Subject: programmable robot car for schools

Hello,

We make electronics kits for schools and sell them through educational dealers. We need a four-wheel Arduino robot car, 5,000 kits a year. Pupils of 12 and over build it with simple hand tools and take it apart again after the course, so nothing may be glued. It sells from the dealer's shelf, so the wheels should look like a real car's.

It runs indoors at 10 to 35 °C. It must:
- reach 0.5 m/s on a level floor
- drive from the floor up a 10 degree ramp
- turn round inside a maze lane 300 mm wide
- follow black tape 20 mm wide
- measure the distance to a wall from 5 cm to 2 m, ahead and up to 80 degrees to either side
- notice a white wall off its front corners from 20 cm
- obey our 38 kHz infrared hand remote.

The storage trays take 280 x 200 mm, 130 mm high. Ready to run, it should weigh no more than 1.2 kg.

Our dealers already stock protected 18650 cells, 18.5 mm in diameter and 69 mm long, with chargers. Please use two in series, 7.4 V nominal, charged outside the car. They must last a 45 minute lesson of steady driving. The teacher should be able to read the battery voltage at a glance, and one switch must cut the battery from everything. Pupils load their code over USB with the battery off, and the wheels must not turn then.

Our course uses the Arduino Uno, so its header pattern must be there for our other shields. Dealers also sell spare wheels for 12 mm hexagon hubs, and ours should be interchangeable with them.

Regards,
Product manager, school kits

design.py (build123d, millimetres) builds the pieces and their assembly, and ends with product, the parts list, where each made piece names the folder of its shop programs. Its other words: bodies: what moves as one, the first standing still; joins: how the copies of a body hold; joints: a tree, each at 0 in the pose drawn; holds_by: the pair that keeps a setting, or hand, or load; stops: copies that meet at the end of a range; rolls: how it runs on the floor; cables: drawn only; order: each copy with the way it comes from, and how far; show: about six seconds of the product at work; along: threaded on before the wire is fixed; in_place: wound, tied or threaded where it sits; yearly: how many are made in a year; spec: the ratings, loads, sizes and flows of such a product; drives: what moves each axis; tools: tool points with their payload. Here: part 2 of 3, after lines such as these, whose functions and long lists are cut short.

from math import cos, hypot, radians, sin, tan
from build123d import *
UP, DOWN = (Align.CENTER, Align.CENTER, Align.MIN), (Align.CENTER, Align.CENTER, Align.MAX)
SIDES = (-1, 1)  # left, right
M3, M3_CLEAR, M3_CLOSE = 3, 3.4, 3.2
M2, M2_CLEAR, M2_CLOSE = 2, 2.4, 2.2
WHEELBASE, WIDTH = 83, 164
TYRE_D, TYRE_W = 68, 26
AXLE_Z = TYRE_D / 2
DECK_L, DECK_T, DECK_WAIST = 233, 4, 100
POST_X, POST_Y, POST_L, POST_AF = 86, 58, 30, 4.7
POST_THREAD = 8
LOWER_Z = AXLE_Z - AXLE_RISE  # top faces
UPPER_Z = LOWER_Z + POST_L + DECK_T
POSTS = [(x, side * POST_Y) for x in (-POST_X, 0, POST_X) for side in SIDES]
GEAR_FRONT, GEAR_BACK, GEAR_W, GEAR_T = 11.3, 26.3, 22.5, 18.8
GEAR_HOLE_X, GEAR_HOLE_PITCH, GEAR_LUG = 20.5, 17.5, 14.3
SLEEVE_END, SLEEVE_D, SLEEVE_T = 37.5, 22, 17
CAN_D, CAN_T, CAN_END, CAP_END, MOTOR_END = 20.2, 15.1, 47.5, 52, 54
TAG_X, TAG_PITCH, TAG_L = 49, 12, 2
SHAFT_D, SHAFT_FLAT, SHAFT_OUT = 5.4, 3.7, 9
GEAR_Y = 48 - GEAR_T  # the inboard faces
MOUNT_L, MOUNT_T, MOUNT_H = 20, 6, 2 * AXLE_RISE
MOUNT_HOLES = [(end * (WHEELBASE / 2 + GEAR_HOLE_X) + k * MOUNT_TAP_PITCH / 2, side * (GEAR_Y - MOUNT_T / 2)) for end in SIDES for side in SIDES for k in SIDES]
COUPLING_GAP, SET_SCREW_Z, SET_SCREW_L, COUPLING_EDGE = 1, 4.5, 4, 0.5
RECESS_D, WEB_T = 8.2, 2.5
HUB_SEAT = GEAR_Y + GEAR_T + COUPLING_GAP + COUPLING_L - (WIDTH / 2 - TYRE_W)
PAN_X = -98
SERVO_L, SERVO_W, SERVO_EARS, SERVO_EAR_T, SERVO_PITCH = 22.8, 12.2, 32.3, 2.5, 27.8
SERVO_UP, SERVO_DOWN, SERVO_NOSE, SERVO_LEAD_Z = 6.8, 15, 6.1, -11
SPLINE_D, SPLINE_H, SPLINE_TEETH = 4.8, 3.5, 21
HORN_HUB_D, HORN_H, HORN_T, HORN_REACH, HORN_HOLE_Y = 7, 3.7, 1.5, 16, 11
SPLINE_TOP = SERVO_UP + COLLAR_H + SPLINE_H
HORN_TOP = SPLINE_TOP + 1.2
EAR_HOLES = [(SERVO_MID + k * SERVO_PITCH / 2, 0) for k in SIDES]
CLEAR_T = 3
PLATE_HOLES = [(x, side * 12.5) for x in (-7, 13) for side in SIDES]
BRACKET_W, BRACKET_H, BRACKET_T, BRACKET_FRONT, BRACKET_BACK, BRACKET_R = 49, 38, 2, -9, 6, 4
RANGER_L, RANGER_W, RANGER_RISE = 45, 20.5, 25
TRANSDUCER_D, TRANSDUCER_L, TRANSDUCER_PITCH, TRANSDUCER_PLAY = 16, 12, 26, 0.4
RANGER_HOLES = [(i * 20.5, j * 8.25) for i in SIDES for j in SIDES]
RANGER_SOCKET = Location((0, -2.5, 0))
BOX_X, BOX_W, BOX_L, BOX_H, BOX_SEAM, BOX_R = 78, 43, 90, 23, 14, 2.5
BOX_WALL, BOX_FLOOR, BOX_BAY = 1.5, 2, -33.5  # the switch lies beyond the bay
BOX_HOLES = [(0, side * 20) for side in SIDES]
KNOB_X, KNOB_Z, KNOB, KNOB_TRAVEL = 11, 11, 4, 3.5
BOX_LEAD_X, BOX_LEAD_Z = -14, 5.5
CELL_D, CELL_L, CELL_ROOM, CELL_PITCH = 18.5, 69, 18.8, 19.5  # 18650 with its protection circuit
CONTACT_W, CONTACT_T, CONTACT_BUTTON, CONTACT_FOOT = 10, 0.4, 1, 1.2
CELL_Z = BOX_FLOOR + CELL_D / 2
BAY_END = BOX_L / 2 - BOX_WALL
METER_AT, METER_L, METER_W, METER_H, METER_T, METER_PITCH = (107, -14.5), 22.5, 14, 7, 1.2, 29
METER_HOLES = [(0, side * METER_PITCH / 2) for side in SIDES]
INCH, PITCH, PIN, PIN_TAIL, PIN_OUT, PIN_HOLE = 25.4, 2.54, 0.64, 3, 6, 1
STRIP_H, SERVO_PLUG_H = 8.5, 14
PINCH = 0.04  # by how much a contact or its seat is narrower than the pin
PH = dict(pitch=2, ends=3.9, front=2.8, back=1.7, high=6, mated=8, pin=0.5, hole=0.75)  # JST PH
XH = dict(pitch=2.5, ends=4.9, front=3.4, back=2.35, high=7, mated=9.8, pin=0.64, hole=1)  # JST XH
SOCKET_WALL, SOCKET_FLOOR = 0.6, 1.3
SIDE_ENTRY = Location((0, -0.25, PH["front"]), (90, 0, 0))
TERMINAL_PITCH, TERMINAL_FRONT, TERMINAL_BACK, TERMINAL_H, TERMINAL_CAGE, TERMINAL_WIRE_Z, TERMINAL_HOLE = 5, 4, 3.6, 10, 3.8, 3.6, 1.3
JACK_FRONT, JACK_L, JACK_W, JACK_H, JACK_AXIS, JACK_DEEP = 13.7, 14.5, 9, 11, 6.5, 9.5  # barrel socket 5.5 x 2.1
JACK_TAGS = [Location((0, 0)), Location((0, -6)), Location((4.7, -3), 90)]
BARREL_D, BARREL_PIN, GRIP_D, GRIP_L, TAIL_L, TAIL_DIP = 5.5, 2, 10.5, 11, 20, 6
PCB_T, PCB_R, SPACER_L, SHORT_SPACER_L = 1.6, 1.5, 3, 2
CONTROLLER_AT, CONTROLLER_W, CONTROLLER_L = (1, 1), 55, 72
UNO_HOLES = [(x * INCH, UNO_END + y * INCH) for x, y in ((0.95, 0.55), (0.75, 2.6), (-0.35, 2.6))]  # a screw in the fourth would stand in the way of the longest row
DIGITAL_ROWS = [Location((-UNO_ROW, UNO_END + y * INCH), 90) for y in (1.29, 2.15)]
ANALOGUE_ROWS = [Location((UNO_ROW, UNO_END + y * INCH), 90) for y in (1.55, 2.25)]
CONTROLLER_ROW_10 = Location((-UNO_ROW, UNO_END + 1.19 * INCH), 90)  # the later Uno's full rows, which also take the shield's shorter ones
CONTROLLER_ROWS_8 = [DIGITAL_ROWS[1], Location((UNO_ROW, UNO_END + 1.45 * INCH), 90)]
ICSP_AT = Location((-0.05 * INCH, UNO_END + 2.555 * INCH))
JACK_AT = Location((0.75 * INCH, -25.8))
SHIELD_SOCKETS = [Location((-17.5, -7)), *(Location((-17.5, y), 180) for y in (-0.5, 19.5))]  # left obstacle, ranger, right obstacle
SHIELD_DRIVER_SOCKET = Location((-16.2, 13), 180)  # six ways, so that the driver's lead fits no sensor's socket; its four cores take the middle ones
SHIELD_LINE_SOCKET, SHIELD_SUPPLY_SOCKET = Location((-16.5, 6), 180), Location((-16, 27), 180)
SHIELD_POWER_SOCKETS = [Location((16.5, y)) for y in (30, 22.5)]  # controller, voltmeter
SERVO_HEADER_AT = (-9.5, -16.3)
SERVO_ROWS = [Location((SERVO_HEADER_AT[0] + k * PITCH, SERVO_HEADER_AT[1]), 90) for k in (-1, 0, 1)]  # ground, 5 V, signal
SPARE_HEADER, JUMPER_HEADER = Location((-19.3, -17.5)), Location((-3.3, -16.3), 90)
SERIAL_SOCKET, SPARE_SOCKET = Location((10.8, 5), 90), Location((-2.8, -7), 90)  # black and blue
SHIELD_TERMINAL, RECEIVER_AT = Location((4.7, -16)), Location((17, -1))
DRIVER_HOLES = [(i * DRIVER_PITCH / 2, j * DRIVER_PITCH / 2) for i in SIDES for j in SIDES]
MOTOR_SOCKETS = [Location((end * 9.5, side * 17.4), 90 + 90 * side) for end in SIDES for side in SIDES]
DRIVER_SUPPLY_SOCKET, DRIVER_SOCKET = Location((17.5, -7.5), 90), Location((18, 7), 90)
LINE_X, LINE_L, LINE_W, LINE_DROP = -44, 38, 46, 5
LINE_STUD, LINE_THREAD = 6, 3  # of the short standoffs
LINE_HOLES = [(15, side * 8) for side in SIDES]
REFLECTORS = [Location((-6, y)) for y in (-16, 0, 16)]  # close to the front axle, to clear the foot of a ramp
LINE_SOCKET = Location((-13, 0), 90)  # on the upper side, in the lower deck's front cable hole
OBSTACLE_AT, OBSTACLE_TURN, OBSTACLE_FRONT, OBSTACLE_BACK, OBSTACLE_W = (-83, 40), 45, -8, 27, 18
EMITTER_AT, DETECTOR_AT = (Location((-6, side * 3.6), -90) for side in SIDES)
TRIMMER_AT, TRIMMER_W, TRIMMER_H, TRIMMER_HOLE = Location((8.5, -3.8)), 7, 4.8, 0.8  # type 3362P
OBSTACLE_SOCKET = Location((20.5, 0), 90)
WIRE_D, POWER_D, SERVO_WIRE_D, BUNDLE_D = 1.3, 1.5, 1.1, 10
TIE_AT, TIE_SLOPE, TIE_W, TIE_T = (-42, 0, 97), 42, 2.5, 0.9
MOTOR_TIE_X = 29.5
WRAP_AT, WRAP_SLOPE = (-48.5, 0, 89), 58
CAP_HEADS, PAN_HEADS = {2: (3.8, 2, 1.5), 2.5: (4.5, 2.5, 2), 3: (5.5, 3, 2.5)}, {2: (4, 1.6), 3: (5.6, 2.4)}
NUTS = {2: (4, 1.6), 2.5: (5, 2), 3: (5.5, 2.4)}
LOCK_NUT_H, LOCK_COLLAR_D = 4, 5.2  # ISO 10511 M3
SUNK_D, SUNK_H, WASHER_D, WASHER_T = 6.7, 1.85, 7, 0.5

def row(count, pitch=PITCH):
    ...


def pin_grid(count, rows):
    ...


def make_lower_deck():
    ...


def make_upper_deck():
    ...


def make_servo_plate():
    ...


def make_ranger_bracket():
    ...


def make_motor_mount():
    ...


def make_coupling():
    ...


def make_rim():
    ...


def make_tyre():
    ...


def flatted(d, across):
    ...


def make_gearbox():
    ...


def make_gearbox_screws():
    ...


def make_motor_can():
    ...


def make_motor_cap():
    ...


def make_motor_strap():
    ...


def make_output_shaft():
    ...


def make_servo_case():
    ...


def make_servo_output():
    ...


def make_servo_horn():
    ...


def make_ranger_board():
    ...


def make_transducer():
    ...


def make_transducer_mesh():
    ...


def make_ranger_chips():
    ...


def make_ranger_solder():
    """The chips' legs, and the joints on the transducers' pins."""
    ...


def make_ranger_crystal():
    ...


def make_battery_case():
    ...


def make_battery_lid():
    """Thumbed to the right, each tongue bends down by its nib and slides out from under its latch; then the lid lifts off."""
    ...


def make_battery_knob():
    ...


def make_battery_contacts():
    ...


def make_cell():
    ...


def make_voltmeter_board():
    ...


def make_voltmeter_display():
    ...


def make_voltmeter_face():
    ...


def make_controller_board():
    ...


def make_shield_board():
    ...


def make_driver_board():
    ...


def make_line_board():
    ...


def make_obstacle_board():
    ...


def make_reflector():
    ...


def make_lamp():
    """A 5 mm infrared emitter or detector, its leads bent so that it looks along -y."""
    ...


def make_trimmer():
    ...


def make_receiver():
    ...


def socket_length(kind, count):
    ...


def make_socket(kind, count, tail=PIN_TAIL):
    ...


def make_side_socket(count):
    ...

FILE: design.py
def make_plug(kind, count):
    length, depth, middle = socket_length(kind, count), kind["front"] + kind["back"], (kind["back"] - kind["front"]) / 2
    with BuildPart() as plug:
        with Locations((0, middle, SOCKET_FLOOR)):
            Box(length - 2 * SOCKET_WALL, depth - 2 * SOCKET_WALL, kind["mated"] - SOCKET_FLOOR, align=UP)
        chamfer(plug.edges().group_by(Axis.Z)[0], 0.3)
        with Locations((0, middle, kind["mated"])):
            Box(length, depth - 0.4, 0.8, align=DOWN)  # finger grip
        with Locations((0, kind["back"] - SOCKET_WALL, SOCKET_FLOOR + 1.2)):
            Box(length - 5.3, 2 * SOCKET_WALL - 0.4, kind["mated"] - SOCKET_FLOOR - 1.2, align=UP)  # key
        with Locations(*row(count, kind["pitch"])):
            Box(kind["pin"] - PINCH, kind["pin"] - PINCH, kind["high"] - 0.8, align=UP, mode=Mode.SUBTRACT)
            with Locations((0, 0, kind["mated"])):
                Hole(0.4 * kind["pitch"] - 0.05, 1.5)
    return plug.part


def make_socket_strip(count, rows=1):
    with BuildPart() as strip:
        Box(count * PITCH, rows * PITCH, STRIP_H, align=UP)
        with Locations(*pin_grid(count, rows)):
            Box(0.6, 0.25, PIN_TAIL, align=DOWN)
            with Locations((0, 0, STRIP_H)):
                Box(PIN - PINCH, PIN - PINCH, PIN_OUT + 0.5, align=DOWN, mode=Mode.SUBTRACT)
    return strip.part


def make_header_pins(count):
    with BuildPart() as pins:
        with Locations(*[(x, 0, -PIN_TAIL) for x, _ in row(count)]):
            Box(PIN, PIN, PIN_TAIL + PITCH + PIN_OUT, align=UP)
    return pins.part


def make_header_bar(count):
    with BuildPart() as bar:
        Box(count * PITCH, PITCH, PITCH, align=UP)
        chamfer(bar.edges().filter_by(Axis.Z), 0.3)
        with Locations(*row(count)):
            Box(PIN - PINCH, PIN - PINCH, PITCH, align=UP, mode=Mode.SUBTRACT)
    return bar.part


def make_stacking_header(count, rows=1):
    with BuildPart() as header:
        Box(count * PITCH, rows * PITCH, PITCH, align=UP)
        with Locations(*[(x, y, -PIN_TAIL) for x, y in pin_grid(count, rows)]):
            Box(PIN, PIN, PIN_TAIL + PITCH + PIN_OUT, align=UP)
    return header.part


def make_pin_plug(count, high):
    """A housing that stands on a pin header: the servo's plug, or a jumper."""
    with BuildPart() as plug:
        Box(count * PITCH, PITCH, high, align=UP)
        with Locations(*row(count)):
            Box(PIN - PINCH, PIN - PINCH, PIN_OUT + 0.2, align=UP, mode=Mode.SUBTRACT)
            with Locations((0, 0, high)):
                Box(1.6, 1.6, 3, mode=Mode.SUBTRACT)
    return plug.part


def make_terminal_housing():
    with BuildPart() as housing:
        with BuildSketch(Plane.YZ):
            Polygon((-TERMINAL_FRONT, 0), (TERMINAL_BACK, 0), (TERMINAL_BACK, 6.4), (TERMINAL_BACK - 0.4, TERMINAL_H), (1.4 - TERMINAL_FRONT, TERMINAL_H), (-TERMINAL_FRONT, 6.4), align=None)
        extrude(amount=TERMINAL_PITCH, both=True)
        with Locations(*row(2, TERMINAL_PITCH)):
            with Locations((0, -TERMINAL_FRONT, 1.2)):
                Box(TERMINAL_CAGE, TERMINAL_FRONT + 2.4, 5.2, align=(Align.CENTER, Align.MIN, Align.MIN), mode=Mode.SUBTRACT)
            with Locations((0, 0, 6)):
                Cylinder(1.9, TERMINAL_H, align=UP, mode=Mode.SUBTRACT)
            Cylinder(0.5, 4, mode=Mode.SUBTRACT)
    return housing.part


def make_terminal_clamps():
    with BuildPart() as clamps:
        with Locations(*row(2, TERMINAL_PITCH)):
            with Locations((0, 0, 1.2)):
                Box(TERMINAL_CAGE, 4.8, 5.2, align=UP)
                Cylinder(0.5, 1.2 + PIN_TAIL + 0.8, align=DOWN)
            with Locations((0, 0, TERMINAL_WIRE_Z)):
                Box(TERMINAL_CAGE - 0.6, 6, 3.6, mode=Mode.SUBTRACT)
            with Locations((0, 0, 6.4)):
                Cylinder(1.8, 2.4, align=UP)  # screw head
            with Locations((0, 0, 8.8)):
                Box(4, 0.6, 1.6, mode=Mode.SUBTRACT)
    return clamps.part


def make_jack():
    with BuildPart() as jack:
        with BuildSketch(Plane.XZ.offset(JACK_FRONT)):
            Rectangle(JACK_W, JACK_AXIS, align=(Align.CENTER, Align.MIN))
            with Locations((0, JACK_AXIS)):
                Circle(4)
        extrude(amount=-JACK_L)
        with Locations((0, -JACK_FRONT)):
            Box(JACK_W, 3.5, JACK_H, align=(Align.CENTER, Align.MIN, Align.MIN))
        with Locations(Location((0, JACK_DEEP - JACK_FRONT, JACK_AXIS), (90, 0, 0))):
            Cylinder(BARREL_D / 2 + 0.4, JACK_DEEP, align=UP, mode=Mode.SUBTRACT)
            Cylinder(BARREL_PIN / 2, JACK_DEEP - 1, align=UP)
        with Locations(*JACK_TAGS):
            Box(2.4, 0.6, 2 * PIN_TAIL)
    return jack.part


def make_barrel_plug():
    """The barrel points to -z; the tail leaves the grip along x."""
    with BuildPart() as plug:
        with BuildSketch() as grip:
            Circle(GRIP_D / 2)
            Polygon((1, -GRIP_D / 2 + 0.4), (TAIL_L, -2.5), (TAIL_L, 2.5), (1, GRIP_D / 2 - 0.4), align=None)
        extrude(amount=GRIP_L)
        with BuildSketch(Plane.XZ):
            Polygon((GRIP_D / 2, 0), (TAIL_L, 0), (TAIL_L, 3), (GRIP_D / 2 + 2, 2), align=None)
            Polygon((2, GRIP_L), (TAIL_L, GRIP_L - 3), (TAIL_L, GRIP_L), align=None)
        extrude(amount=GRIP_D, both=True, mode=Mode.SUBTRACT)
        with Locations(*[(x, side * 4.2, GRIP_L / 2) for x in (TAIL_L - 2, TAIL_L - 4) for side in SIDES]):
            Box(0.7, 3.6, GRIP_L, mode=Mode.SUBTRACT)  # ribs of the bend relief
        with Locations(*[(TAIL_L / 2, side * 4.4, GRIP_L / 2 + z) for z, _ in row(3, 1.8) for side in SIDES]):
            Box(6, 2.2, 0.6, mode=Mode.SUBTRACT)  # finger grooves
        with Locations((0, 0, GRIP_L)):
            Box(GRIP_D + 1, 0.3, 0.3, mode=Mode.SUBTRACT)  # the mould's seam
        Cylinder(BARREL_D / 2, JACK_DEEP, align=DOWN)
        Cylinder((BARREL_PIN - PINCH) / 2, JACK_DEEP, align=DOWN, mode=Mode.SUBTRACT)
    return plug.part


def make_cable_tie():
    with BuildPart() as tie:
        Cylinder(BUNDLE_D / 2 + TIE_T, TIE_W)
        with Locations((BUNDLE_D / 2 + 2.3, 0)):
            Box(3.6, 5, 4.2)
            Box(TIE_T, 6, TIE_W + 0.4, mode=Mode.SUBTRACT)
        Cylinder(BUNDLE_D / 2, TIE_W, mode=Mode.SUBTRACT)
    return tie.part


def make_motor_tie():
    """Drawn round the gearbox's sleeve and the two leads that lie on top of it, at +y."""
    with BuildPart() as tie:
        with BuildSketch():
            for grow, mode in ((TIE_T, Mode.ADD), (0, Mode.SUBTRACT)):
                add(Rotation(0, 0, 90) * flatted(SLEEVE_D + 2 * grow, SLEEVE_T + 2 * grow), mode=mode)
                with Locations((0, GEAR_W / 2)):
                    SlotOverall(2 * (2 * WIRE_D + grow), 2 * (WIRE_D + 0.1 + grow), mode=mode)
        extrude(amount=TIE_W / 2, both=True)
        with Locations(Location((0, 0), 50)), Locations((SLEEVE_D / 2 + 1.9, 0)):
            Box(3, 4.5, TIE_W + 0.4)  # the head
    return tie.part


# ---------------------------------------------------------------- Fasteners

def hexagon(across, high):
    with BuildPart() as prism:
        Cylinder(0.59 * across, high, align=UP)
        chamfer(prism.edges().filter_by(GeomType.CIRCLE), 0.08 * across)
        with BuildSketch():
            RegularPolygon(across / 2, 6, major_radius=False)
        extrude(amount=high, mode=Mode.INTERSECT)
    return prism.part


def shank(d, length):
    with BuildPart() as rod:
        Cylinder(d / 2, length, align=DOWN)
        chamfer(rod.edges().group_by(Axis.Z)[0], 0.12 * d)
    return rod.part


def key_socket(across, top, deep):
    with BuildPart() as socket:
        with BuildSketch(Plane.XY.offset(top)):
            RegularPolygon(across / 2, 6, major_radius=False)
        extrude(amount=-deep)
    return socket.part


def pan_head(d, high):
    with BuildPart() as head:
        Cylinder(d / 2, high, align=UP)
        fillet(head.edges().group_by(Axis.Z)[-1], high / 2)
        with Locations((0, 0, high)):
            Box(0.55 * d, 0.13 * d, 1.1 * high, mode=Mode.SUBTRACT)
            Box(0.13 * d, 0.55 * d, 1.1 * high, mode=Mode.SUBTRACT)
    return head.part


def make_cap_screw(d, length):
    across, high, key = CAP_HEADS[d]
    with BuildPart() as screw:
        Cylinder(across / 2, high, align=UP)
        chamfer(screw.edges().group_by(Axis.Z)[-1], high / 10)
        add(shank(d, length))
        add(key_socket(key, high, 0.55 * high), mode=Mode.SUBTRACT)
    return screw.part


def make_pan_screw(d, length):
    with BuildPart() as screw:
        add(pan_head(*PAN_HEADS[d]))
        add(shank(d, length))
    return screw.part


def make_countersunk_screw(length):
    with BuildPart() as screw:
        Cone(M3 / 2, SUNK_D / 2, SUNK_H, align=DOWN)
        add(shank(M3, length))
        add(key_socket(2, 0, 1.3), mode=Mode.SUBTRACT)
    return screw.part


def make_set_screw():
    with BuildPart() as screw:
        add(shank(M3, SET_SCREW_L))
        add(key_socket(1.5, 0, 1.5), mode=Mode.SUBTRACT)
    return screw.part


def make_nut(d):
    with BuildPart() as nut:
        add(hexagon(*NUTS[d]))
        Hole(d / 2)
    return nut.part


def make_lock_nut():
    with BuildPart() as nut:
        add(hexagon(*NUTS[M3]))
        with Locations((0, 0, NUTS[M3][1])):
            Cone(LOCK_COLLAR_D / 2, LOCK_COLLAR_D / 2 - 0.4, LOCK_NUT_H - NUTS[M3][1], align=UP)  # holds the nylon ring
        Hole(M3 / 2)
    return nut.part


def make_ring(outside, bore, high):
    """A washer or a round spacer."""
    with BuildPart() as ring:
        Cylinder(outside / 2, high, align=UP)
        Hole(bore / 2)
    return ring.part


def make_standoff():
    with BuildPart() as standoff:
        add(hexagon(POST_AF, POST_L))
        with Locations((0, 0, 0), (0, 0, POST_L)):
            Cylinder(M3 / 2, 2 * POST_THREAD, mode=Mode.SUBTRACT)
    return standoff.part


def make_short_standoff():
    with BuildPart() as standoff:
        add(hexagon(POST_AF, LINE_DROP))
        add(shank(M3, LINE_STUD))
        with Locations((0, 0, LINE_DROP)):
            Hole(M3 / 2, LINE_THREAD)
    return standoff.part


# ---------------------------------------------------------------- Places

FLIP = Rotation(180, 0, 0)
CORNERS = [(end, side) for end in SIDES for side in SIDES]
CORNER_NAMES = ["front left wheel", "front right wheel", "rear left wheel", "rear right wheel"]
DRIVES = [Plane((end * WHEELBASE / 2, side * GEAR_Y, AXLE_Z), x_dir=(-end, 0, 0), z_dir=(0, side, 0)).location for end, side in CORNERS]
GEAR_BOLTS = [drive * Pos(-GEAR_HOLE_X, k * GEAR_HOLE_PITCH / 2) for drive in DRIVES for k in SIDES]
MOTOR_TIES = [Plane((end * (WHEELBASE / 2 + MOTOR_TIE_X), side * (GEAR_Y + GEAR_T / 2), AXLE_Z), x_dir=(0, side, 0), z_dir=(side, 0, 0)).location for end, side in CORNERS]
COUPLINGS = [drive * Pos(0, 0, GEAR_T + COUPLING_GAP) for drive in DRIVES]
WHEELS = [drive * Pos(0, 0, WIDTH / 2 - TYRE_W - GEAR_Y) for drive in DRIVES]
ON_BOARD = Pos(0, 0, PCB_T)
DRIVER = Pos(0, 0, LOWER_Z + SPACER_L + PCB_T)  # boards are placed by the face that carries their parts
LINE = Pos(LINE_X, 0, LOWER_Z - DECK_T - LINE_DROP - PCB_T) * FLIP
CONTROLLER = Pos(*CONTROLLER_AT, UPPER_Z + SPACER_L + PCB_T)
SHIELD = CONTROLLER * Pos(0, 0, STRIP_H + PITCH + PCB_T)
OBSTACLES = [Location((OBSTACLE_AT[0], side * OBSTACLE_AT[1], UPPER_Z + SHORT_SPACER_L + PCB_T), -side * OBSTACLE_TURN) for side in SIDES]
UNDER = Pos(0, 0, -PCB_T)
SERVO = Pos(PAN_X, 0, UPPER_Z + CLEAR_T)
BRACKET = SERVO * Pos(0, 0, HORN_TOP)
RANGER = BRACKET * Plane.YZ.location * Pos(0, RANGER_RISE, BRACKET_FRONT + BRACKET_T)
BOX = Pos(BOX_X, 0, UPPER_Z)
METER = Pos(*METER_AT, UPPER_Z + SHORT_SPACER_L + METER_T)
BARREL = CONTROLLER * JACK_AT * Location((0, -JACK_FRONT, JACK_AXIS), (90, 0, -TAIL_DIP))
SERVO_PLUG = SHIELD * Pos(SERVO_HEADER_AT[0], SERVO_HEADER_AT[1] - PITCH / 2, PITCH)
PLUGS_4 = [*[SHIELD * at for at in SHIELD_SOCKETS], *[at * OBSTACLE_SOCKET * SIDE_ENTRY for at in OBSTACLES], RANGER * ON_BOARD * RANGER_SOCKET]
PLUGS_5 = [SHIELD * SHIELD_LINE_SOCKET, LINE * UNDER * LINE_SOCKET * FLIP]
PLUGS_6 = [DRIVER * DRIVER_SOCKET, SHIELD * SHIELD_DRIVER_SOCKET]
PLUGS_2 = [*[DRIVER * at for at in MOTOR_SOCKETS], *[SHIELD * at for at in SHIELD_POWER_SOCKETS]]
SUPPLY_PLUGS = [DRIVER * DRIVER_SUPPLY_SOCKET, SHIELD * SHIELD_SUPPLY_SOCKET]
BATTERY_TERMINAL = SHIELD * SHIELD_TERMINAL
UPPER_BOLTS = [*[(PAN_X + x, y) for x, y in PLATE_HOLES], *[(CONTROLLER_AT[0] + x, CONTROLLER_AT[1] + y) for x, y in UNO_HOLES],
               *[(at.position.X, at.position.Y) for at in OBSTACLES], *[(BOX_X + x, y) for x, y in BOX_HOLES]]

if __name__ == "__main__":
    lower_deck, upper_deck, servo_plate, ranger_bracket = make_lower_deck(), make_upper_deck(), make_servo_plate(), make_ranger_bracket()
    motor_mount, coupling, rim, tyre = make_motor_mount(), make_coupling(), make_rim(), make_tyre()
    gearbox, gearbox_screws, motor_can, motor_cap, motor_strap, output_shaft = make_gearbox(), make_gearbox_screws(), make_motor_can(), make_motor_cap(), make_motor_strap(), make_output_shaft()
    transducer, transducer_mesh, cell, obstacle_board, motor_tie = make_transducer(), make_transducer_mesh(), make_cell(), make_obstacle_board(), make_motor_tie()
    reflector, lamp, trimmer, supply_socket, supply_plug = make_reflector(), make_lamp(), make_trimmer(), make_socket(XH, 4), make_plug(XH, 4)
    socket_4, power_socket, side_socket_4, plug_4, plug_5, power_plug = make_socket(PH, 4), make_socket(XH, 2), make_side_socket(4), make_plug(PH, 4), make_plug(PH, 5), make_plug(XH, 2)
    socket_5, socket_6, plug_6 = make_socket(PH, 5), make_socket(PH, 6), make_plug(PH, 6)
    strip_8, strip_6, header_8, header_6, header_bar, header_pins = make_socket_strip(8), make_socket_strip(6), make_stacking_header(8), make_stacking_header(6), make_header_bar(2), make_header_pins(2)
    standoff, short_standoff, washer, set_screw = make_standoff(), make_short_standoff(), make_ring(WASHER_D, M3_CLOSE, WASHER_T), make_set_screw()
    spacer, short_spacer, meter_spacer = make_ring(6, M3_CLOSE, SPACER_L), make_ring(6, M3_CLOSE, SHORT_SPACER_L), make_ring(5, 2.7, SHORT_SPACER_L)
    screw_6, screw_10, screw_12, meter_screw, servo_screw = make_cap_screw(M3, 6), make_cap_screw(M3, 10), make_cap_screw(M3, 12), make_cap_screw(2.5, 12), make_cap_screw(M2, 12)
    motor_screw, wheel_screw, horn_screw, head_screw, box_screw = make_pan_screw(M3, 30), make_pan_screw(M3, 8), make_pan_screw(M2, 6), make_pan_screw(M2, 8), make_countersunk_screw(10)
    nut, lock_nut, meter_nut, small_nut = make_nut(M3), make_lock_nut(), make_nut(2.5), make_nut(M2)
    assembly = Compound(children=[
        Pos(0, 0, LOWER_Z - DECK_T) * lower_deck,  # Lower deck-1
        Pos(0, 0, UPPER_Z - DECK_T) * upper_deck,  # Upper deck-1
        *[Pos(x, y, LOWER_Z) * standoff for x, y in POSTS],  # Standoff
        *[Pos(x, y, LOWER_Z - DECK_T) * FLIP * screw_10 for x, y in POSTS + MOUNT_HOLES],  # Screw M3x10
        *[Pos(x, y, UPPER_Z) * screw_10 for x, y in POSTS],  # Screw M3x10

        *[at * gearbox for at in DRIVES],  # Gearbox
        *[at * gearbox_screws for at in DRIVES],  # Gearbox screws
        *[at * motor_can for at in DRIVES],  # Motor can
        *[at * motor_cap for at in DRIVES],  # Motor cap
        *[at * motor_strap for at in DRIVES],  # Motor strap
        *[at * output_shaft for at in DRIVES],  # Output shaft
        *[at * motor_tie for at in MOTOR_TIES],  # Motor tie
        *[Pos(end * (WHEELBASE / 2 + GEAR_HOLE_X), side * (GEAR_Y - MOUNT_T / 2), LOWER_Z) * motor_mount for end, side in CORNERS],  # Motor mount
        *[at * Pos(0, 0, GEAR_T) * motor_screw for at in GEAR_BOLTS],  # Motor screw
        *[at * Pos(0, 0, -MOUNT_T) * FLIP * lock_nut for at in GEAR_BOLTS],  # Lock nut
        *[at * coupling for at in COUPLINGS],  # Coupling
        *[at * Location((0, k * (SHAFT_FLAT / 2 + SET_SCREW_L), SET_SCREW_Z), (-90 * k, 0, 0)) * set_screw for at in COUPLINGS for k in SIDES],  # Set screw
        *[at * rim for at in WHEELS],  # Rim
        *[at * tyre for at in WHEELS],  # Tyre
        *[at * Pos(0, 0, HUB_SEAT + WEB_T) * washer for at in WHEELS],  # Washer
        *[at * Pos(0, 0, HUB_SEAT + WEB_T + WASHER_T) * Rotation(0, 0, 30) * wheel_screw for at in WHEELS],  # Wheel screw

        DRIVER * UNDER * make_driver_board(),  # Driver board-1
        *[Pos(x, y, LOWER_Z) * spacer for x, y in DRIVER_HOLES],  # Spacer
        *[DRIVER * Pos(x, y) * screw_12 for x, y in DRIVER_HOLES],  # Screw M3x12
        *[Pos(x, y, LOWER_Z - DECK_T) * FLIP * nut for x, y in DRIVER_HOLES],  # Nut M3

        LINE * UNDER * make_line_board(),  # Line board-1
        *[LINE * at * reflector for at in REFLECTORS],  # Line sensor
        *[Pos(LINE_X + x, y, LOWER_Z - DECK_T - LINE_DROP) * short_standoff for x, y in LINE_HOLES],  # Short standoff
        *[Pos(LINE_X + x, y, LOWER_Z) * screw_6 for x, y in LINE_HOLES],  # Screw M3x6

        *[LINE * Pos(x, -y) * nut for x, y in LINE_HOLES],  # Nut M3

        Pos(PAN_X, 0, UPPER_Z) * servo_plate,  # Servo plate-1
        *[SERVO * Pos(x, y) * screw_12 for x, y in PLATE_HOLES],  # Screw M3x12
        SERVO * make_servo_case(),  # Servo case-1
        SERVO * make_servo_output(),  # Servo output-1
        SERVO * make_servo_horn(),  # Servo horn-1
        BRACKET * make_pan_screw(M2, 5),  # Spline screw-1
        *[SERVO * Pos(x, y, SERVO_EAR_T) * servo_screw for x, y in EAR_HOLES],  # Servo screw
        *[SERVO * Pos(x, y, -CLEAR_T) * FLIP * Rotation(0, 0, 30) * small_nut for x, y in EAR_HOLES],  # Nut M2
        BRACKET * ranger_bracket,  # Ranger bracket-1
        *[BRACKET * Pos(0, side * HORN_HOLE_Y, BRACKET_T) * horn_screw for side in SIDES],  # Screw M2x6
        *[BRACKET * Pos(0, side * HORN_HOLE_Y, -HORN_T) * FLIP * small_nut for side in SIDES],  # Nut M2
        RANGER * make_ranger_board(),  # Ranger board-1
        RANGER * make_ranger_chips(),  # Ranger chips-1
        RANGER * make_ranger_solder(),  # Ranger solder-1
        RANGER * make_ranger_crystal(),  # Ranger crystal-1
        RANGER * ON_BOARD * RANGER_SOCKET * make_socket(PH, 4),  # Ranger socket-1
        *[RANGER * Pos(x, y) * transducer for x, y in row(2, TRANSDUCER_PITCH)],  # Transducer
        *[RANGER * Pos(x, y) * transducer_mesh for x, y in row(2, TRANSDUCER_PITCH)],  # Transducer mesh
        *[RANGER * Pos(x, y, -BRACKET_T) * FLIP * head_screw for x, y in RANGER_HOLES],  # Screw M2x8
        *[RANGER * Pos(x, y, PCB_T) * small_nut for x, y in RANGER_HOLES],  # Nut M2

        CONTROLLER * UNDER * make_controller_board(),  # Controller board-1
        CONTROLLER * CONTROLLER_ROW_10 * make_socket_strip(10),  # Socket strip 10-1
        *[CONTROLLER * at * strip_8 for at in CONTROLLER_ROWS_8],  # Socket strip 8
        CONTROLLER * ANALOGUE_ROWS[1] * strip_6,  # Socket strip 6-1
        CONTROLLER * ICSP_AT * make_stacking_header(3, rows=2),  # ICSP header-1
        CONTROLLER * JACK_AT * make_jack(),  # Jack-1
        BARREL * make_barrel_plug(),  # Barrel plug-1
        *[CONTROLLER * Pos(x, y, -PCB_T - SPACER_L) * spacer for x, y in UNO_HOLES],  # Spacer
        *[CONTROLLER * Pos(x, y) * screw_12 for x, y in UNO_HOLES],  # Screw M3x12

        SHIELD * UNDER * make_shield_board(),  # Shield board-1
        *[SHIELD * UNDER * at * FLIP * header_8 for at in DIGITAL_ROWS],  # Stacking header 8
        *[SHIELD * UNDER * at * FLIP * header_6 for at in ANALOGUE_ROWS],  # Stacking header 6
        SHIELD * SERVO_ROWS[0] * header_bar,  # Black header bar-1
        *[SHIELD * at * header_bar for at in (SERVO_ROWS[1], SPARE_HEADER, JUMPER_HEADER)],  # Red header bar
        SHIELD * SERVO_ROWS[2] * header_bar,  # Blue header bar-1
        *[SHIELD * at * header_pins for at in (*SERVO_ROWS, SPARE_HEADER, JUMPER_HEADER)],  # Header pins
        SHIELD * JUMPER_HEADER * Pos(0, 0, PITCH) * make_pin_plug(2, PIN_OUT + 0.5),  # Jumper-1
        SERVO_PLUG * make_pin_plug(3, SERVO_PLUG_H),  # Servo plug-1
        SHIELD * SPARE_SOCKET * make_socket_strip(3, rows=2),  # Blue socket-1
        SHIELD * SERIAL_SOCKET * make_socket_strip(4),  # Serial socket-1
        SHIELD * RECEIVER_AT * make_receiver(),  # Infrared receiver-1
        BATTERY_TERMINAL * make_terminal_housing(),  # Terminal housing-1
        BATTERY_TERMINAL * make_terminal_clamps(),  # Terminal clamps-1
        *[at * socket_4 for at in PLUGS_4[:3]],  # Socket 4
        *[at * socket_5 for at in PLUGS_5],  # Socket 5
        *[at * socket_6 for at in PLUGS_6],  # Socket 6
        *[at * power_socket for at in PLUGS_2],  # Power socket
        *[at * supply_socket for at in SUPPLY_PLUGS],  # Supply socket
        *[at * plug_4 for at in PLUGS_4],  # Plug 4
        *[at * plug_5 for at in PLUGS_5],  # Plug 5
        *[at * plug_6 for at in PLUGS_6],  # Plug 6
        *[at * power_plug for at in PLUGS_2],  # Power plug
        *[at * supply_plug for at in SUPPLY_PLUGS],  # Supply plug
        Location(TIE_AT, (0, 90 - TIE_SLOPE, 0)) * make_cable_tie(),  # Cable tie-1

        *[at * UNDER * obstacle_board for at in OBSTACLES],  # Obstacle board
        *[at * EMITTER_AT * lamp for at in OBSTACLES],  # Emitter
        *[at * DETECTOR_AT * lamp for at in OBSTACLES],  # Detector
        *[at * TRIMMER_AT * trimmer for at in OBSTACLES],  # Trimmer
        *[at * OBSTACLE_SOCKET * side_socket_4 for at in OBSTACLES],  # Side socket 4
        *[at * Pos(0, 0, -PCB_T - SHORT_SPACER_L) * short_spacer for at in OBSTACLES],  # Short spacer
        *[at * screw_12 for at in OBSTACLES],  # Screw M3x12

        BOX * make_battery_case(),  # Battery case-1
        BOX * make_battery_lid(),  # Battery lid-1
        BOX * make_battery_knob(),  # Switch knob-1
        BOX * make_battery_contacts(),  # Battery contacts-1
        *[BOX * Location((side * CELL_PITCH / 2, (BOX_BAY + BAY_END) / 2 + side * ((BAY_END - BOX_BAY) / 2 - CONTACT_T - CONTACT_BUTTON - CELL_L), CELL_Z), (-90 * side, 0, 0)) * cell for side in SIDES],  # Cell
        *[BOX * Pos(x, y, BOX_FLOOR) * box_screw for x, y in BOX_HOLES],  # Box screw
        *[Pos(x, y, UPPER_Z - DECK_T) * FLIP * nut for x, y in UPPER_BOLTS],  # Nut M3
        METER * Pos(0, 0, -METER_T) * make_voltmeter_board(),  # Voltmeter board-1
        METER * make_voltmeter_display(),  # Voltmeter display-1
        METER * make_voltmeter_face(),  # Voltmeter face-1
        *[Pos(*METER_AT) * Pos(x, y, UPPER_Z) * meter_spacer for x, y in METER_HOLES],  # Voltmeter spacer
        *[METER * Pos(x, y) * meter_screw for x, y in METER_HOLES],  # Voltmeter screw
        *[Pos(*METER_AT) * Pos(x, y, UPPER_Z - DECK_T) * FLIP * meter_nut for x, y in METER_HOLES],  # Voltmeter nut
    ])


# ---------------------------------------------------------------- Harness

def at_plug(place, kind, way, body="frame"):
    """A station of a lead: body, point, direction, and the step from one core to the next. way: 1 leaves the plug, -1 enters it."""
    face = Plane(place)
    return body, face.origin + face.z_dir * (kind["mated"] - 1), face.z_dir * way, face.x_dir * kind["pitch"]


def at_terminal(place):
    face = Plane(place)
    return "frame", face.from_local_coords((0, -1, TERMINAL_WIRE_Z)), face.y_dir, face.x_dir * TERMINAL_PITCH


def via(point, direction, across, spread=WIRE_D + 0.05):
    return "frame", Vector(point), Vector(direction).normalized(), Vector(across).normalized() * spread


def arch(x, y, z, slope, drift=0, spread=WIRE_D + 0.05):
    """A station where the lead lies flat in a plane along the car."""
    a = radians(slope)
    return via((x, y, z), (cos(a), drift, sin(a)), (sin(a), 0, -cos(a)), spread)


def bundle(layer, spread=WIRE_D + 0.05):
    """Through the wrap and the tie, where six flat leads lie side by side."""
    y = (layer - 2.5) * (WIRE_D + 0.1)
    return [arch(WRAP_AT[0], y, WRAP_AT[2], WRAP_SLOPE, spread=spread), arch(TIE_AT[0], y, TIE_AT[2], TIE_SLOPE, spread=spread)]


def wrap():
    """The spare servo lead, wound twice round the bundle."""
    axis, back = Vector(cos(radians(WRAP_SLOPE)), 0, sin(radians(WRAP_SLOPE))), Vector(sin(radians(WRAP_SLOPE)), 0, -cos(radians(WRAP_SLOPE)))
    lead_pitch, r, far = 3.2 * SERVO_WIRE_D, BUNDLE_D / 2 + SERVO_WIRE_D / 2, Vector(0, 1, 0)
    turns = [(k / 4, radians(90 * k)) for k in range(10)]
    return [via(Vector(WRAP_AT) + axis * (lead_pitch * (n - 1)) + (far * cos(a) + back * sin(a)) * r, back * cos(a) - far * sin(a) + axis * 0.1, axis, SERVO_WIRE_D) for n, a in turns]


def lead(colours, d, *stations):
    cores = colours.split()
    return [{"d": d, "finish": f"{colour} plastic", "through": [[body, point + step * (k - (len(cores) - 1) / 2), way] for body, point, way, step in stations]} for k, colour in enumerate(cores)]


def motor_lead(k):
    end, side = CORNERS[k]
    up, tags = (0, 0, end * side), (DRIVES[k] * Pos(-TAG_X, 0, (GEAR_T - CAN_T) / 2 - TAG_L)).position
    tied, flat = (MOTOR_TIES[k] * Pos(0, (GEAR_W + WIRE_D) / 2)).position, (0, end, 0)
    return lead("red black", WIRE_D, via(tags, (0, -side, 0), up, TAG_PITCH), via((end * 84, side * 21.5, 42), (-end, 0, 0.6), (side * 0.7, 0, end * side), 3.5),
                via((end * 78.5, side * 29.5, 47), (-end * 0.1, side, 0), (side, end * 0.1, 0)),
                via(tied, (-end, 0, 0), flat), via((end * 50, side * 37, 46.5), (-end, -side * 0.15, 0), flat), via((end * 19, side * 20, 45), (-end, -side * 0.4, -0.2), flat), at_plug(PLUGS_2[k], XH, -1))


X, Y, Z = (1, 0, 0), (0, 1, 0), (0, 0, 1)
HARNESS = [
    *[core for k in range(4) for core in motor_lead(k)],
    # left obstacle board to the shield
    *lead("green yellow black red", WIRE_D, at_plug(PLUGS_4[3], PH, 1), via((-57, -11.5, 68), (0.3, 0.6, 0.75), (0.3, 0.7, -0.65)), arch(-53, -5, 80, 70, 0.3), *bundle(0),
          arch(-24, -6, 111.5, 0), via((-13, -6, 98), (-0.05, 0, -1), Y), at_plug(PLUGS_4[0], PH, -1)),
    # ranger to the shield, hanging slack
    *lead("green yellow black red", WIRE_D, at_plug(PLUGS_4[5], PH, 1, "head"), via((-66, -2, 74.5), X, (0, 1, -1)), *bundle(1), arch(-31, -1, 104, 0, 0.1), at_plug(PLUGS_4[1], PH, -1)),
    # line board to the shield
    *lead("white blue green black red", WIRE_D, at_plug(PLUGS_5[1], PH, 1), via((-56.5, -0.5, 37), Z, (1, -1, 0)), arch(-56, -0.7, 56, 90), *bundle(2),
          arch(-31, 1.5, 104.5, 0, 0.2), at_plug(PLUGS_5[0], PH, -1)),
    # driver inputs to the shield, along the deck beside the board
    *lead("green yellow orange brown", WIRE_D, at_plug(PLUGS_6[0], PH, 1), via((23.5, 7.5, 41), (1, 0.15, 0), (-0.15, 1, 0)), via((29.5, 13, 33), (0.1, 0.7, -0.7), (-0.3, 0.7, 0.65)),
          via((22, 23.5, 25.5), (-1, 0, 0), Z), via((-21, 23.5, 25.5), (-1, 0, 0), Z), via((-41, 7.5, 28), (-1, -0.7, 0.35), (0.3, 0.2, 1)), via((-52.5, 1, 44), (-0.2, -0.05, 1), (1, 0, 0.2)),
          arch(-53.5, 0.8, 56, 90), *bundle(3), arch(-31, 4.5, 102.5, 0, 0.4), at_plug(PLUGS_6[1], PH, -1)),
    # right obstacle board to the shield
    *lead("green yellow black red", WIRE_D, at_plug(PLUGS_4[4], PH, 1), via((-57, 11, 68), (0.3, -0.6, 0.75), (0.9, 0.4, 0)), *bundle(4), arch(-31, 7.5, 101, 0, 0.7), at_plug(PLUGS_4[2], PH, -1)),
    # the driver's supply to the shield, two cores a pole
    *lead("red red black black", WIRE_D, at_plug(SUPPLY_PLUGS[0], XH, 1), via((25, -7, 43.5), (1, 0.1, 0), (-0.1, 1, 0), 1.8), via((35.5, 8, 33), (0.1, 1, -0.5), (-0.3, 0.45, 0.85)),
          via((23, 26, 25.5), (-1, 0, 0), Z), via((-21, 26, 25.5), (-1, 0, 0), Z), via((-43, 10.5, 28), (-1, -0.7, 0.35), (0.3, 0.2, 1)), via((-54, 4, 44), (-0.2, -0.05, 1), (1, 0, 0.2)),
          arch(-55, 3.5, 56, 90), *bundle(5), arch(-31, 12, 100, 0, 1), at_plug(SUPPLY_PLUGS[1], XH, -1)),
    # battery box to the shield's terminal
    *lead("red black", POWER_D, via((BOX_X + BOX_LEAD_X, -BOX_L / 2 + BOX_WALL + 1, UPPER_Z + BOX_LEAD_Z), (0, -1, 0), Z, 1.6), via((64, -46, 61.5), (-0.1, -1, 0), Z, 1.6), via((57, -52.5, 65), (-1, 0, 0.5), Z, 1.6),
          via((34, -40, 74.5), (-1, 0.6, 0.25), (0.2, 0.5, 0.8), 1.6), via((14, -30, 76.8), (-1, 0.3, 0), (0.3, 1, 0), 2.5), via((5.7, -20.5, 76.8), Y, X, TERMINAL_PITCH), at_terminal(BATTERY_TERMINAL)),
    # barrel plug to the shield, across the deck and up over the right edge
    *lead("red black", WIRE_D, via((BARREL * Pos(TAIL_L, 0, GRIP_L / 2)).position, Plane(BARREL).x_dir, (0, -1, 0)), via((47, -35, 62.5), (0, 1, -0.2), X), via((44, -10, 58.5), Y, X), via((44, 28, 58), Y, X),
          via((31, 41, 58.5), (-1, 0, 0.1), (0, 1, 0)), via((17.5, 41.5, 72), Z, X), via((17.5, 36.5, 87), (0, -1, 0), X), at_plug(PLUGS_2[4], XH, -1)),
    # voltmeter to the shield: round the tail, between the decks and up through the rear hole
    *lead("red black", WIRE_D, via((METER * Pos(METER_W / 2, METER_L / 2 - 3, -METER_T / 2)).position, X, Y), via((120.5, -6, 51), (0, 0, -1), Y), via((100, -4, 29.5), (-1, 0, -0.35), Y),
          via((64, -3, 27), (-1, 0, 0.1), Y), via((48.5, -2, 50), (0, 0.1, 1), X), via((49, 7, 59.5), (0.1, 1, 0), X), via((49.5, 30, 58), Y, X),
          via((32, 45.5, 58.5), (-1, 0, 0.1), (0, 1, 0)), via((17.5, 45, 73), Z, X), via((17.5, 33, 90), (0, -1, 0), X), at_plug(PLUGS_2[5], XH, -1)),
    # servo to the shield: out at the output's end, and back along the left of its case
    *lead("brown red orange", SERVO_WIRE_D, via((SERVO * Pos(1 - SERVO_NOSE, 0, SERVO_LEAD_Z)).position, (-1, 0, 0), Y, SERVO_WIRE_D), via((-104.5, 0, 48), (-1, 0, 0), Y, SERVO_WIRE_D),
          via((-109.5, -5.2, 48.5), (0, -1, 0), (-0.6, 0, 1), SERVO_WIRE_D), via((-104.5, -10, 47.5), X, Z, SERVO_WIRE_D), via((-83, -8, 47.5), (1, 0.1, 0), Z, SERVO_WIRE_D),
          via((-67, -1.5, 47), (1, -0.1, 0.1), Z, SERVO_WIRE_D), via((-61, -2, 53), Z, (-1, 0, 0), SERVO_WIRE_D),
          via((-62, 1, 72), (0.1, 0.3, 1), (-1, 0, 0), SERVO_WIRE_D), via((-58, 5.5, 85), (1, 0.2, 0.5), (-0.4, 0, 1), SERVO_WIRE_D), *wrap(),
          via((-38, -7, 91), (0.7, -0.6, 0.5), (0, 0.5, 1), SERVO_WIRE_D), via((-28, -11, 99.5), (1, -0.3, 0.8), (-0.6, 0, 0.8), SERVO_WIRE_D), via((-17, -14, 105), (1, -0.2, 0), Z, SERVO_WIRE_D),
          via((SERVO_PLUG * Pos(0, 0, SERVO_PLUG_H - 1)).position, (0, 0, -1), X, PITCH)),
]


# ---------------------------------------------------------------- Product

def copies(name, *numbers):
    """copies("Nut", 3) is Nut-3; copies("Nut", 3, 6) is Nut-3 to Nut-6."""
    return [f"{name}-{k}" for k in range(numbers[0], numbers[-1] + 1)]


def put(names, way=Z, travel=20):
    return {"put": names, "from": list(way), "travel": travel}


def bought(name, material, finish, grams, **more):
    return {"bought": name, "material": material, "finish": finish, "grams": grams, **more}


def plated(name):
    return {"bought": name, "finish": "zinc steel"}


def tapped(d, pitch, start, end, male=False):
    return {"male": male, "d": d, "pitch": pitch, "from": start, "to": end}


def drive_steps(k):
    inboard, outboard, n = (0, -CORNERS[k][1], 0), (0, CORNERS[k][1], 0), k + 1
    return [{"group": f"drive {n}", "steps": [
        {"put": [f"{part}-{n}" for part in ("Gearbox", "Gearbox screws", "Motor can", "Motor cap", "Motor strap", "Output shaft")]}, {"put": copies("Motor tie", n), "in_place": "tied"}, put(copies("Motor mount", n), inboard),
        put(copies("Motor screw", 2 * n - 1, 2 * n), outboard, 35), put(copies("Lock nut", 2 * n - 1, 2 * n), inboard),
        put(copies("Coupling", n), outboard), put(copies("Set screw", 2 * n - 1), (0, 0, -CORNERS[k][0] * CORNERS[k][1])), put(copies("Set screw", 2 * n), (0, 0, CORNERS[k][0] * CORNERS[k][1]))]},
        put([f"@drive {n}"], Z, 30), put(copies("Screw M3x10", len(POSTS) + 2 * n - 1, len(POSTS) + 2 * n), BELOW)]


def wheel_steps(k):
    outboard, n = (0, CORNERS[k][1], 0), k + 1
    return [{"group": f"wheel {n}", "steps": [{"put": copies("Rim", n)}, put(copies("Tyre", n), outboard, 30)]},
            put([f"@wheel {n}"], outboard, 30), put(copies("Washer", n), outboard), put(copies("Wheel screw", n), outboard)]


def obstacle_steps(n):
    return [{"group": f"obstacle sensor {n}", "steps": [{"put": copies("Obstacle board", n)}, put([f"{part}-{n}" for part in ("Emitter", "Detector", "Trimmer", "Side socket 4")])]}, put([f"@obstacle sensor {n}"])]


BELOW, AHEAD, LEFT = (0, 0, -1), (-1, 0, 0), (0, -1, 0)
GEARMOTOR, MICRO_SERVO = "TT gear motor with sleeve and end retainer, 48:1, 3-6 V, 200 rpm, double shaft", "SG90 micro servo with double horn, 4.8-6 V, 0.18 N m"
RANGER_UNIT, BATTERY_BOX = "ultrasonic ranger module 5 V 40 kHz, 2 to 400 cm, with RGB lamps", "battery holder with sliding lid and 5 A switch 2 x 18650, 90 x 43 x 23, 7.4 V 5 A"
VOLTMETER, TERMINAL, PIN_HEADER = "voltmeter module, three digits 0.36 inch, 4.5 to 30 V, two wires", "screw terminal KF301, 2 poles, pitch 5, 300 V 10 A", "coloured header, 2 pins, pitch 2.54, 3 A"
SOLDERED = {
    "Driver board-1": [*copies("Power socket", 1, 4), "Socket 6-1", "Supply socket-1"],
    "Line board-1": [*copies("Line sensor", 1, 3), "Socket 5-2"],
    "Controller board-1": ["Socket strip 10-1", *copies("Socket strip 8", 1, 2), "Socket strip 6-1", "ICSP header-1", "Jack-1"],
    "Shield board-1": [*copies("Stacking header 8", 1, 2), *copies("Stacking header 6", 1, 2), *copies("Header pins", 1, 5), *copies("Socket 4", 1, 3), "Socket 5-1", "Socket 6-2", *copies("Power socket", 5, 6), "Supply socket-2",
                       "Terminal clamps-1", "Infrared receiver-1", "Blue socket-1", "Serial socket-1"],
    **{f"Obstacle board-{n}": [f"{part}-{n}" for part in ("Emitter", "Detector", "Trimmer", "Side socket 4")] for n in (1, 2)}}
PLUGGED = [*zip(copies("Plug 4", 1, 6), [*copies("Socket 4", 1, 3), *copies("Side socket 4", 1, 2), "Ranger socket-1"]), ("Plug 5-1", "Socket 5-1"), ("Plug 5-2", "Socket 5-2"),
           *zip(copies("Plug 6", 1, 2), copies("Socket 6", 1, 2)), *zip(copies("Power plug", 1, 6), copies("Power socket", 1, 6)), *zip(copies("Supply plug", 1, 2), copies("Supply socket", 1, 2)),
           ("Barrel plug-1", "Jack-1"), ("Jumper-1", "Header pins-5"), *[("Servo plug-1", pins) for pins in copies("Header pins", 1, 3)],
           *zip([*copies("Stacking header 8", 1, 2), *copies("Stacking header 6", 1, 2)], ["Socket strip 10-1", *copies("Socket strip 8", 1, 2), "Socket strip 6-1"])]
HEADER_BARS = ["Black header bar-1", "Red header bar-1", "Blue header bar-1", "Red header bar-2", "Red header bar-3"]
RANGER_PARTS = ["Ranger board-1", "Ranger chips-1", "Ranger solder-1", "Ranger crystal-1", "Ranger socket-1", *copies("Transducer", 1, 2), *copies("Transducer mesh", 1, 2)]

product = {
    "name": "Four-wheel Arduino robot car",
    "yearly": 5000,
    "pieces": {
        "Lower deck": {"folder": "lower_deck", "material": "acrylic", "finish": "black plastic"},
        "Upper deck": {"folder": "upper_deck", "material": "acrylic", "finish": "black plastic"},
        "Servo plate": {"folder": "servo_plate", "material": "acrylic", "finish": "clear"},
        "Ranger bracket": {"folder": "ranger_bracket", "material": "acrylic", "finish": "clear"},
        "Motor mount": {"folder": "motor_mount", "material": "aluminium 6061-T6", "finish": "aluminium"},
        "Coupling": {"folder": "coupling", "material": "brass C360", "finish": "brass"},
        "Rim": {"folder": "rim", "material": "ABS", "finish": "#0a6fd8 chrome"},
        "Tyre": {"folder": "tyre", "material": "rubber NR", "finish": "black rubber"},
        "Controller board": {"folder": "controller_board", "material": "FR4", "finish": "black plastic"},
        "Shield board": {"folder": "shield_board", "material": "FR4", "finish": "black plastic"},
        "Driver board": {"folder": "driver_board", "material": "FR4", "finish": "black plastic"},
        "Line board": {"folder": "line_board", "material": "FR4", "finish": "black plastic"},
        "Obstacle board": {"folder": "obstacle_board", "material": "FR4", "finish": "#1f5fa8 plastic"},

        "Gearbox": bought(GEARMOTOR, "ABS", "#e2bc14 plastic", 10.5),
        "Gearbox screws": bought(GEARMOTOR, "zinc steel", "zinc steel", 0.8),
        "Motor can": bought(GEARMOTOR, "zinc steel", "zinc steel", 15.5),
        "Motor cap": bought(GEARMOTOR, "nylon", "#e4e2d4 plastic", 1.5),
        "Motor strap": bought(GEARMOTOR, "PC", "clear", 0.4, flexible=True),
        "Output shaft": bought(GEARMOTOR, "nylon", "white plastic", 1),
        "Servo case": bought(MICRO_SERVO, "PC", "#2448d8 plastic", 8.3),
        "Servo output": bought(MICRO_SERVO, "nylon", "white plastic", 0.4, threads=[tapped(M2, 0.4, [0, 0, SPLINE_TOP], [0, 0, SPLINE_TOP - SPLINE_H - 1.5])]),
        "Servo horn": bought(MICRO_SERVO, "nylon", "white plastic", 0.3),
        "Ranger board": bought(RANGER_UNIT, "FR4", "#2d6f9c plastic", 2.8),
        "Ranger chips": bought(RANGER_UNIT, "epoxy", "black plastic", 0.5),
        "Ranger solder": bought(RANGER_UNIT, "tin", "tin", 0.1),
        "Ranger crystal": bought(RANGER_UNIT, "steel", "nickel", 0.5),
        "Ranger socket": bought(RANGER_UNIT, "nylon", "white plastic", 0.3),
        "Transducer": bought(RANGER_UNIT, "aluminium", "aluminium", 2.3),
        "Transducer mesh": bought(RANGER_UNIT, "steel", "dark grey paint", 0.1),
        "Battery case": bought(BATTERY_BOX, "ABS", "black plastic", 17),
        "Battery lid": bought(BATTERY_BOX, "ABS", "black plastic", 9),
        "Switch knob": bought(BATTERY_BOX, "ABS", "black plastic", 0.2),
        "Battery contacts": bought(BATTERY_BOX, "spring steel", "nickel", 3),
        "Cell": bought("lithium-ion cell 18650 with protection circuit, 3.7 V 2.6 Ah 5 A, 18.5 x 69", "steel", "#2a7fc0 plastic", 47),
        "Voltmeter board": bought(VOLTMETER, "FR4", "#176a44 plastic", 1.3),
        "Voltmeter display": bought(VOLTMETER, "ABS", "#e8e4da plastic", 2.8),
        "Voltmeter face": bought(VOLTMETER, "epoxy", "black plastic", 0.1),

        "Line sensor": bought("TCRT5000 reflective sensor", "PC", "black plastic", 0.4),
        "Emitter": bought("infrared emitter 5 mm, 940 nm, 20 mA", "epoxy", "clear", 0.3),
        "Detector": bought("infrared phototransistor 5 mm", "epoxy", "black plastic", 0.3),
        "Trimmer": bought("trimmer 3362P 10k", "PBT", "#2a8fdc plastic", 0.4),
        "Infrared receiver": bought("infrared receiver 38 kHz 5 V, in a hood", "epoxy", "black plastic", 1.2),
        "Jack": bought("DC barrel socket 5.5 x 2.1, for boards, 24 V 2.5 A", "PBT", "black plastic", 1.6),
        "Barrel plug": bought("DC barrel plug 5.5 x 2.1, angled, 2 A", "PVC", "black plastic", 4),
        "Terminal housing": bought(TERMINAL, "PA66", "#1a7fdc plastic", 0.5),
        "Terminal clamps": bought(TERMINAL, "brass", "tin", 1.2),
        "Socket strip 10": bought("Uno socket strip, 10 ways, pitch 2.54, 3 A", "PBT", "#d8641c plastic", 0.5),
        "Socket strip 8": bought("Uno socket strip, 8 ways, pitch 2.54, 3 A", "PBT", "#d8641c plastic", 0.4),
        "Socket strip 6": bought("Uno socket strip, 6 ways, pitch 2.54, 3 A", "PBT", "black plastic", 0.3),
        "Blue socket": bought("socket strip, 2 x 3 ways, pitch 2.54, 3 A", "PBT", "#1558c0 plastic", 0.3),
        "Serial socket": bought("socket strip, 4 ways, pitch 2.54, 3 A", "PBT", "black plastic", 0.2),
        "ICSP header": bought("pin header, 2 x 3 pins, pitch 2.54, 3 A", "PBT", "black plastic", 0.4),
        "Stacking header 8": bought("Uno shield header, 8 pins, pitch 2.54, 3 A", "PBT", "light grey plastic", 0.5),
        "Stacking header 6": bought("Uno shield header, 6 pins, pitch 2.54, 3 A", "PBT", "black plastic", 0.4),
        "Black header bar": bought(PIN_HEADER, "PBT", "black plastic", 0.04),
        "Red header bar": bought(PIN_HEADER, "PBT", "red plastic", 0.04),
        "Blue header bar": bought(PIN_HEADER, "PBT", "blue plastic", 0.04),
        "Header pins": bought(PIN_HEADER, "brass", "tin", 0.08),
        "Jumper": bought("jumper 2.54 mm, 3 A", "PBT", "red plastic", 0.1),
        "Servo plug": bought("servo plug, 3 poles, 2.54 mm, 3 A", "PBT", "black plastic", 0.4),
        "Socket 4": bought("JST PH socket B4B-PH-K, 2 A", "PA66", "white plastic", 0.25),
        "Socket 5": bought("JST PH socket B5B-PH-K, 2 A", "PA66", "white plastic", 0.3),
        "Socket 6": bought("JST PH socket B6B-PH-K, 2 A", "PA66", "white plastic", 0.35),
        "Side socket 4": bought("JST PH socket S4B-PH-K, 2 A", "PA66", "white plastic", 0.25),
        "Power socket": bought("JST XH socket B2B-XH-A, 3 A", "PA66", "white plastic", 0.25),
        "Supply socket": bought("JST XH socket B4B-XH-A, 3 A a contact, 6 A on two", "PA66", "white plastic", 0.45),
        "Plug 4": bought("JST PH plug PHR-4, 2 A", "PA66", "white plastic", 0.25),
        "Plug 5": bought("JST PH plug PHR-5, 2 A", "PA66", "white plastic", 0.3),
        "Plug 6": bought("JST PH plug PHR-6, 2 A", "PA66", "white plastic", 0.3),
        "Power plug": bought("JST XH plug XHP-2, 3 A", "PA66", "white plastic", 0.25),
        "Supply plug": bought("JST XH plug XHP-4, 3 A a contact, 6 A on two", "PA66", "white plastic", 0.45),
        "Cable tie": bought("cable tie 2.5 x 100, nylon, 80 N", "PA66", "#2a9be0 plastic", 0.2, flexible=True),
        "Motor tie": bought("cable tie 2.5 x 100, nylon, 80 N", "PA66", "black plastic", 0.25, flexible=True),

        "Standoff": bought("hexagon standoff M3 x 30, female-female, 4.7 across flats, brass", "brass", "brass", 4,
                           threads=[tapped(M3, 0.5, [0, 0, 0], [0, 0, POST_THREAD]), tapped(M3, 0.5, [0, 0, POST_L], [0, 0, POST_L - POST_THREAD])]),
        "Short standoff": bought("male-female hexagon standoff M3 x 5 + 6, 4.7 across flats, brass", "brass", "brass", 0.9,
                                 threads=[tapped(M3, 0.5, [0, 0, 0], [0, 0, -LINE_STUD], male=True), tapped(M3, 0.5, [0, 0, LINE_DROP], [0, 0, LINE_DROP - LINE_THREAD])]),
        "Spacer": bought("round spacer M3 x 3, bore 3.2, outside 6, nylon", "PA6", "light grey plastic", 0.07),
        "Short spacer": bought("round spacer M3 x 2, bore 3.2, outside 6, nylon", "PA6", "black plastic", 0.05),
        "Voltmeter spacer": bought("round spacer M2.5 x 2, bore 2.7, outside 5, nylon", "PA6", "black plastic", 0.03),
        "Screw M3x6": plated("ISO4762 M3x6"), "Screw M3x10": plated("ISO4762 M3x10"), "Screw M3x12": plated("ISO4762 M3x12"),
        "Motor screw": plated("ISO7045 M3x30"), "Wheel screw": plated("ISO7045 M3x8"), "Set screw": plated("ISO4026 M3x4"), "Box screw": plated("ISO10642 M3x10"),
        "Servo screw": plated("ISO4762 M2x12"), "Spline screw": plated("ISO7045 M2x5"), "Screw M2x6": plated("ISO7045 M2x6"), "Screw M2x8": plated("ISO7045 M2x8"),
        "Voltmeter screw": plated("ISO4762 M2.5x12"), "Voltmeter nut": plated("ISO4032 M2.5"),
        "Nut M3": plated("ISO4032 M3"), "Lock nut": plated("ISO10511 M3"), "Nut M2": plated("ISO4032 M2"), "Washer": plated("ISO7089 M3"),
    },
    "bodies": {
        "frame": ["Lower deck-1"],
        **{name: [*[f"{part}-{n}" for part in ("Output shaft", "Coupling", "Rim", "Tyre", "Washer", "Wheel screw")], *copies("Set screw", 2 * n - 1, 2 * n)] for n, name in enumerate(CORNER_NAMES, 1)},
        "head": ["Servo output-1", "Servo horn-1", "Spline screw-1", "Ranger bracket-1", *RANGER_PARTS, *copies("Screw M2x6", 1, 2), *copies("Screw M2x8", 1, 4), *copies("Nut M2", 3, 8), "Plug 4-6"],
        "switch": ["Switch knob-1"],
    },
    "joins": [*[[part, board, "solder"] for board, parts in SOLDERED.items() for part in parts], *[[plug, socket, "press"] for plug, socket in PLUGGED],
              *[[f"Tyre-{n}", f"Rim-{n}", "press"] for n in range(1, 5)], *[[f"Header pins-{n}", bar, "press"] for n, bar in enumerate(HEADER_BARS, 1)],
              ["Battery contacts-1", "Battery case-1", "press"], ["Battery lid-1", "Battery case-1", "snap"]],
    "joints": [
        *[{"name": name, "type": "hinge", "on": "frame", "moves": name, "at": [end * WHEELBASE / 2, side * (WIDTH - TYRE_W) / 2, AXLE_Z], "axis": LEFT} for name, (end, side) in zip(CORNER_NAMES, CORNERS)],
        {"name": "pan", "type": "hinge", "on": "frame", "moves": "head", "at": BRACKET.position, "axis": Z, "range": [-90, 90]},
        {"name": "power switch", "type": "slide", "on": "frame", "moves": "switch", "at": (BOX * Pos(KNOB_X, -BOX_L / 2, KNOB_Z)).position, "axis": AHEAD, "range": [0, KNOB_TRAVEL], "holds_by": ["Switch knob-1", "Battery case-1"]},
    ],
    "stops": [{"joint": "power switch", "at": at, "between": ["Switch knob-1", "Battery case-1"]} for at in (0, KNOB_TRAVEL)],
    "drives": [
        *[{"joint": name, "by": [f"Gearbox-{n}", f"Output shaft-{n}"], "rated": 0.02, "peak": 0.08, "speed": 1200, "brake": False} for n, name in enumerate(CORNER_NAMES, 1)],
        {"joint": "pan", "by": ["Servo case-1", "Servo output-1"], "rated": 0.06, "peak": 0.18, "speed": 600, "brake": False},
    ],
    "rolls": {"along": AHEAD, "wheels": [[name, f"Tyre-{n}"] for n, name in enumerate(CORNER_NAMES, 1)]},
    "tools": [{"on": "Ranger board-1", "at": (RANGER * Pos(0, 0, -TRANSDUCER_L)).position, "payload_kg": 0}],

    # Supply rails. The slide switch of the battery box is the car's stop and cuts them all; a USB lead feeds only the controller, whose lines to driver and ranger have series resistors.
    #   7.4 V (8.4 full), 4.6 A at the peak: two protected 18650 cells (5 A), charged outside the car > switch (5 A) > battery pair > shield terminal (10 A) >
    #   a P-channel transistor that blocks reversed cells > two self-resetting fuses, which together are sure to open under 5 A:
    #     motors, 3.6 A at the peak: F1 holds 1.5 A, over the 1.3 that four running motors take, and opens on a lasting stall (3 A) > supply lead (6 A) > driver;
    #     the rest, 1 A at the peak: F2 holds 1.1 A and opens at 1.95 > barrel plug (2 A) to the controller, voltmeter, and the shield's converter.
    #   5 V, 2 A, of which 0.95 at the peak: shield's step-down converter > ranger, line board, obstacle boards, infrared receiver, and through the jumper the servo.
    #   5 V, 0.3 A: controller's regulator > processor and USB bridge; 3.3 V, 50 mA: its radio.
    #   6 V, 5 A, of which 4 at the peak: driver's step-down converter > two MOSFET bridges and their gate drivers.
    # Left motors: one bridge, from D5 and D9; right motors: the other, from D6 and D10; a red and black pair each (3 A), 1 A stalled.
    # Servo: D13, three-core lead. Ranger: D3 and D2. Line sensors: A0 to A2. Obstacle boards: D12 and A5, light on A3 and A4. Receiver: D8.
    "cables": HARNESS,
    "order": [
        {"put": ["Lower deck-1"]},
        *[step for k in range(4) for step in drive_steps(k)],
        {"group": "driver", "steps": [{"put": ["Driver board-1"]}, put([*copies("Power socket", 1, 4), "Socket 6-1", "Supply socket-1"])]},
        put(copies("Spacer", 1, 4)), put(["@driver"], Z, 30), put(copies("Screw M3x12", 1, 4)), put(copies("Nut M3", 1, 4), BELOW),
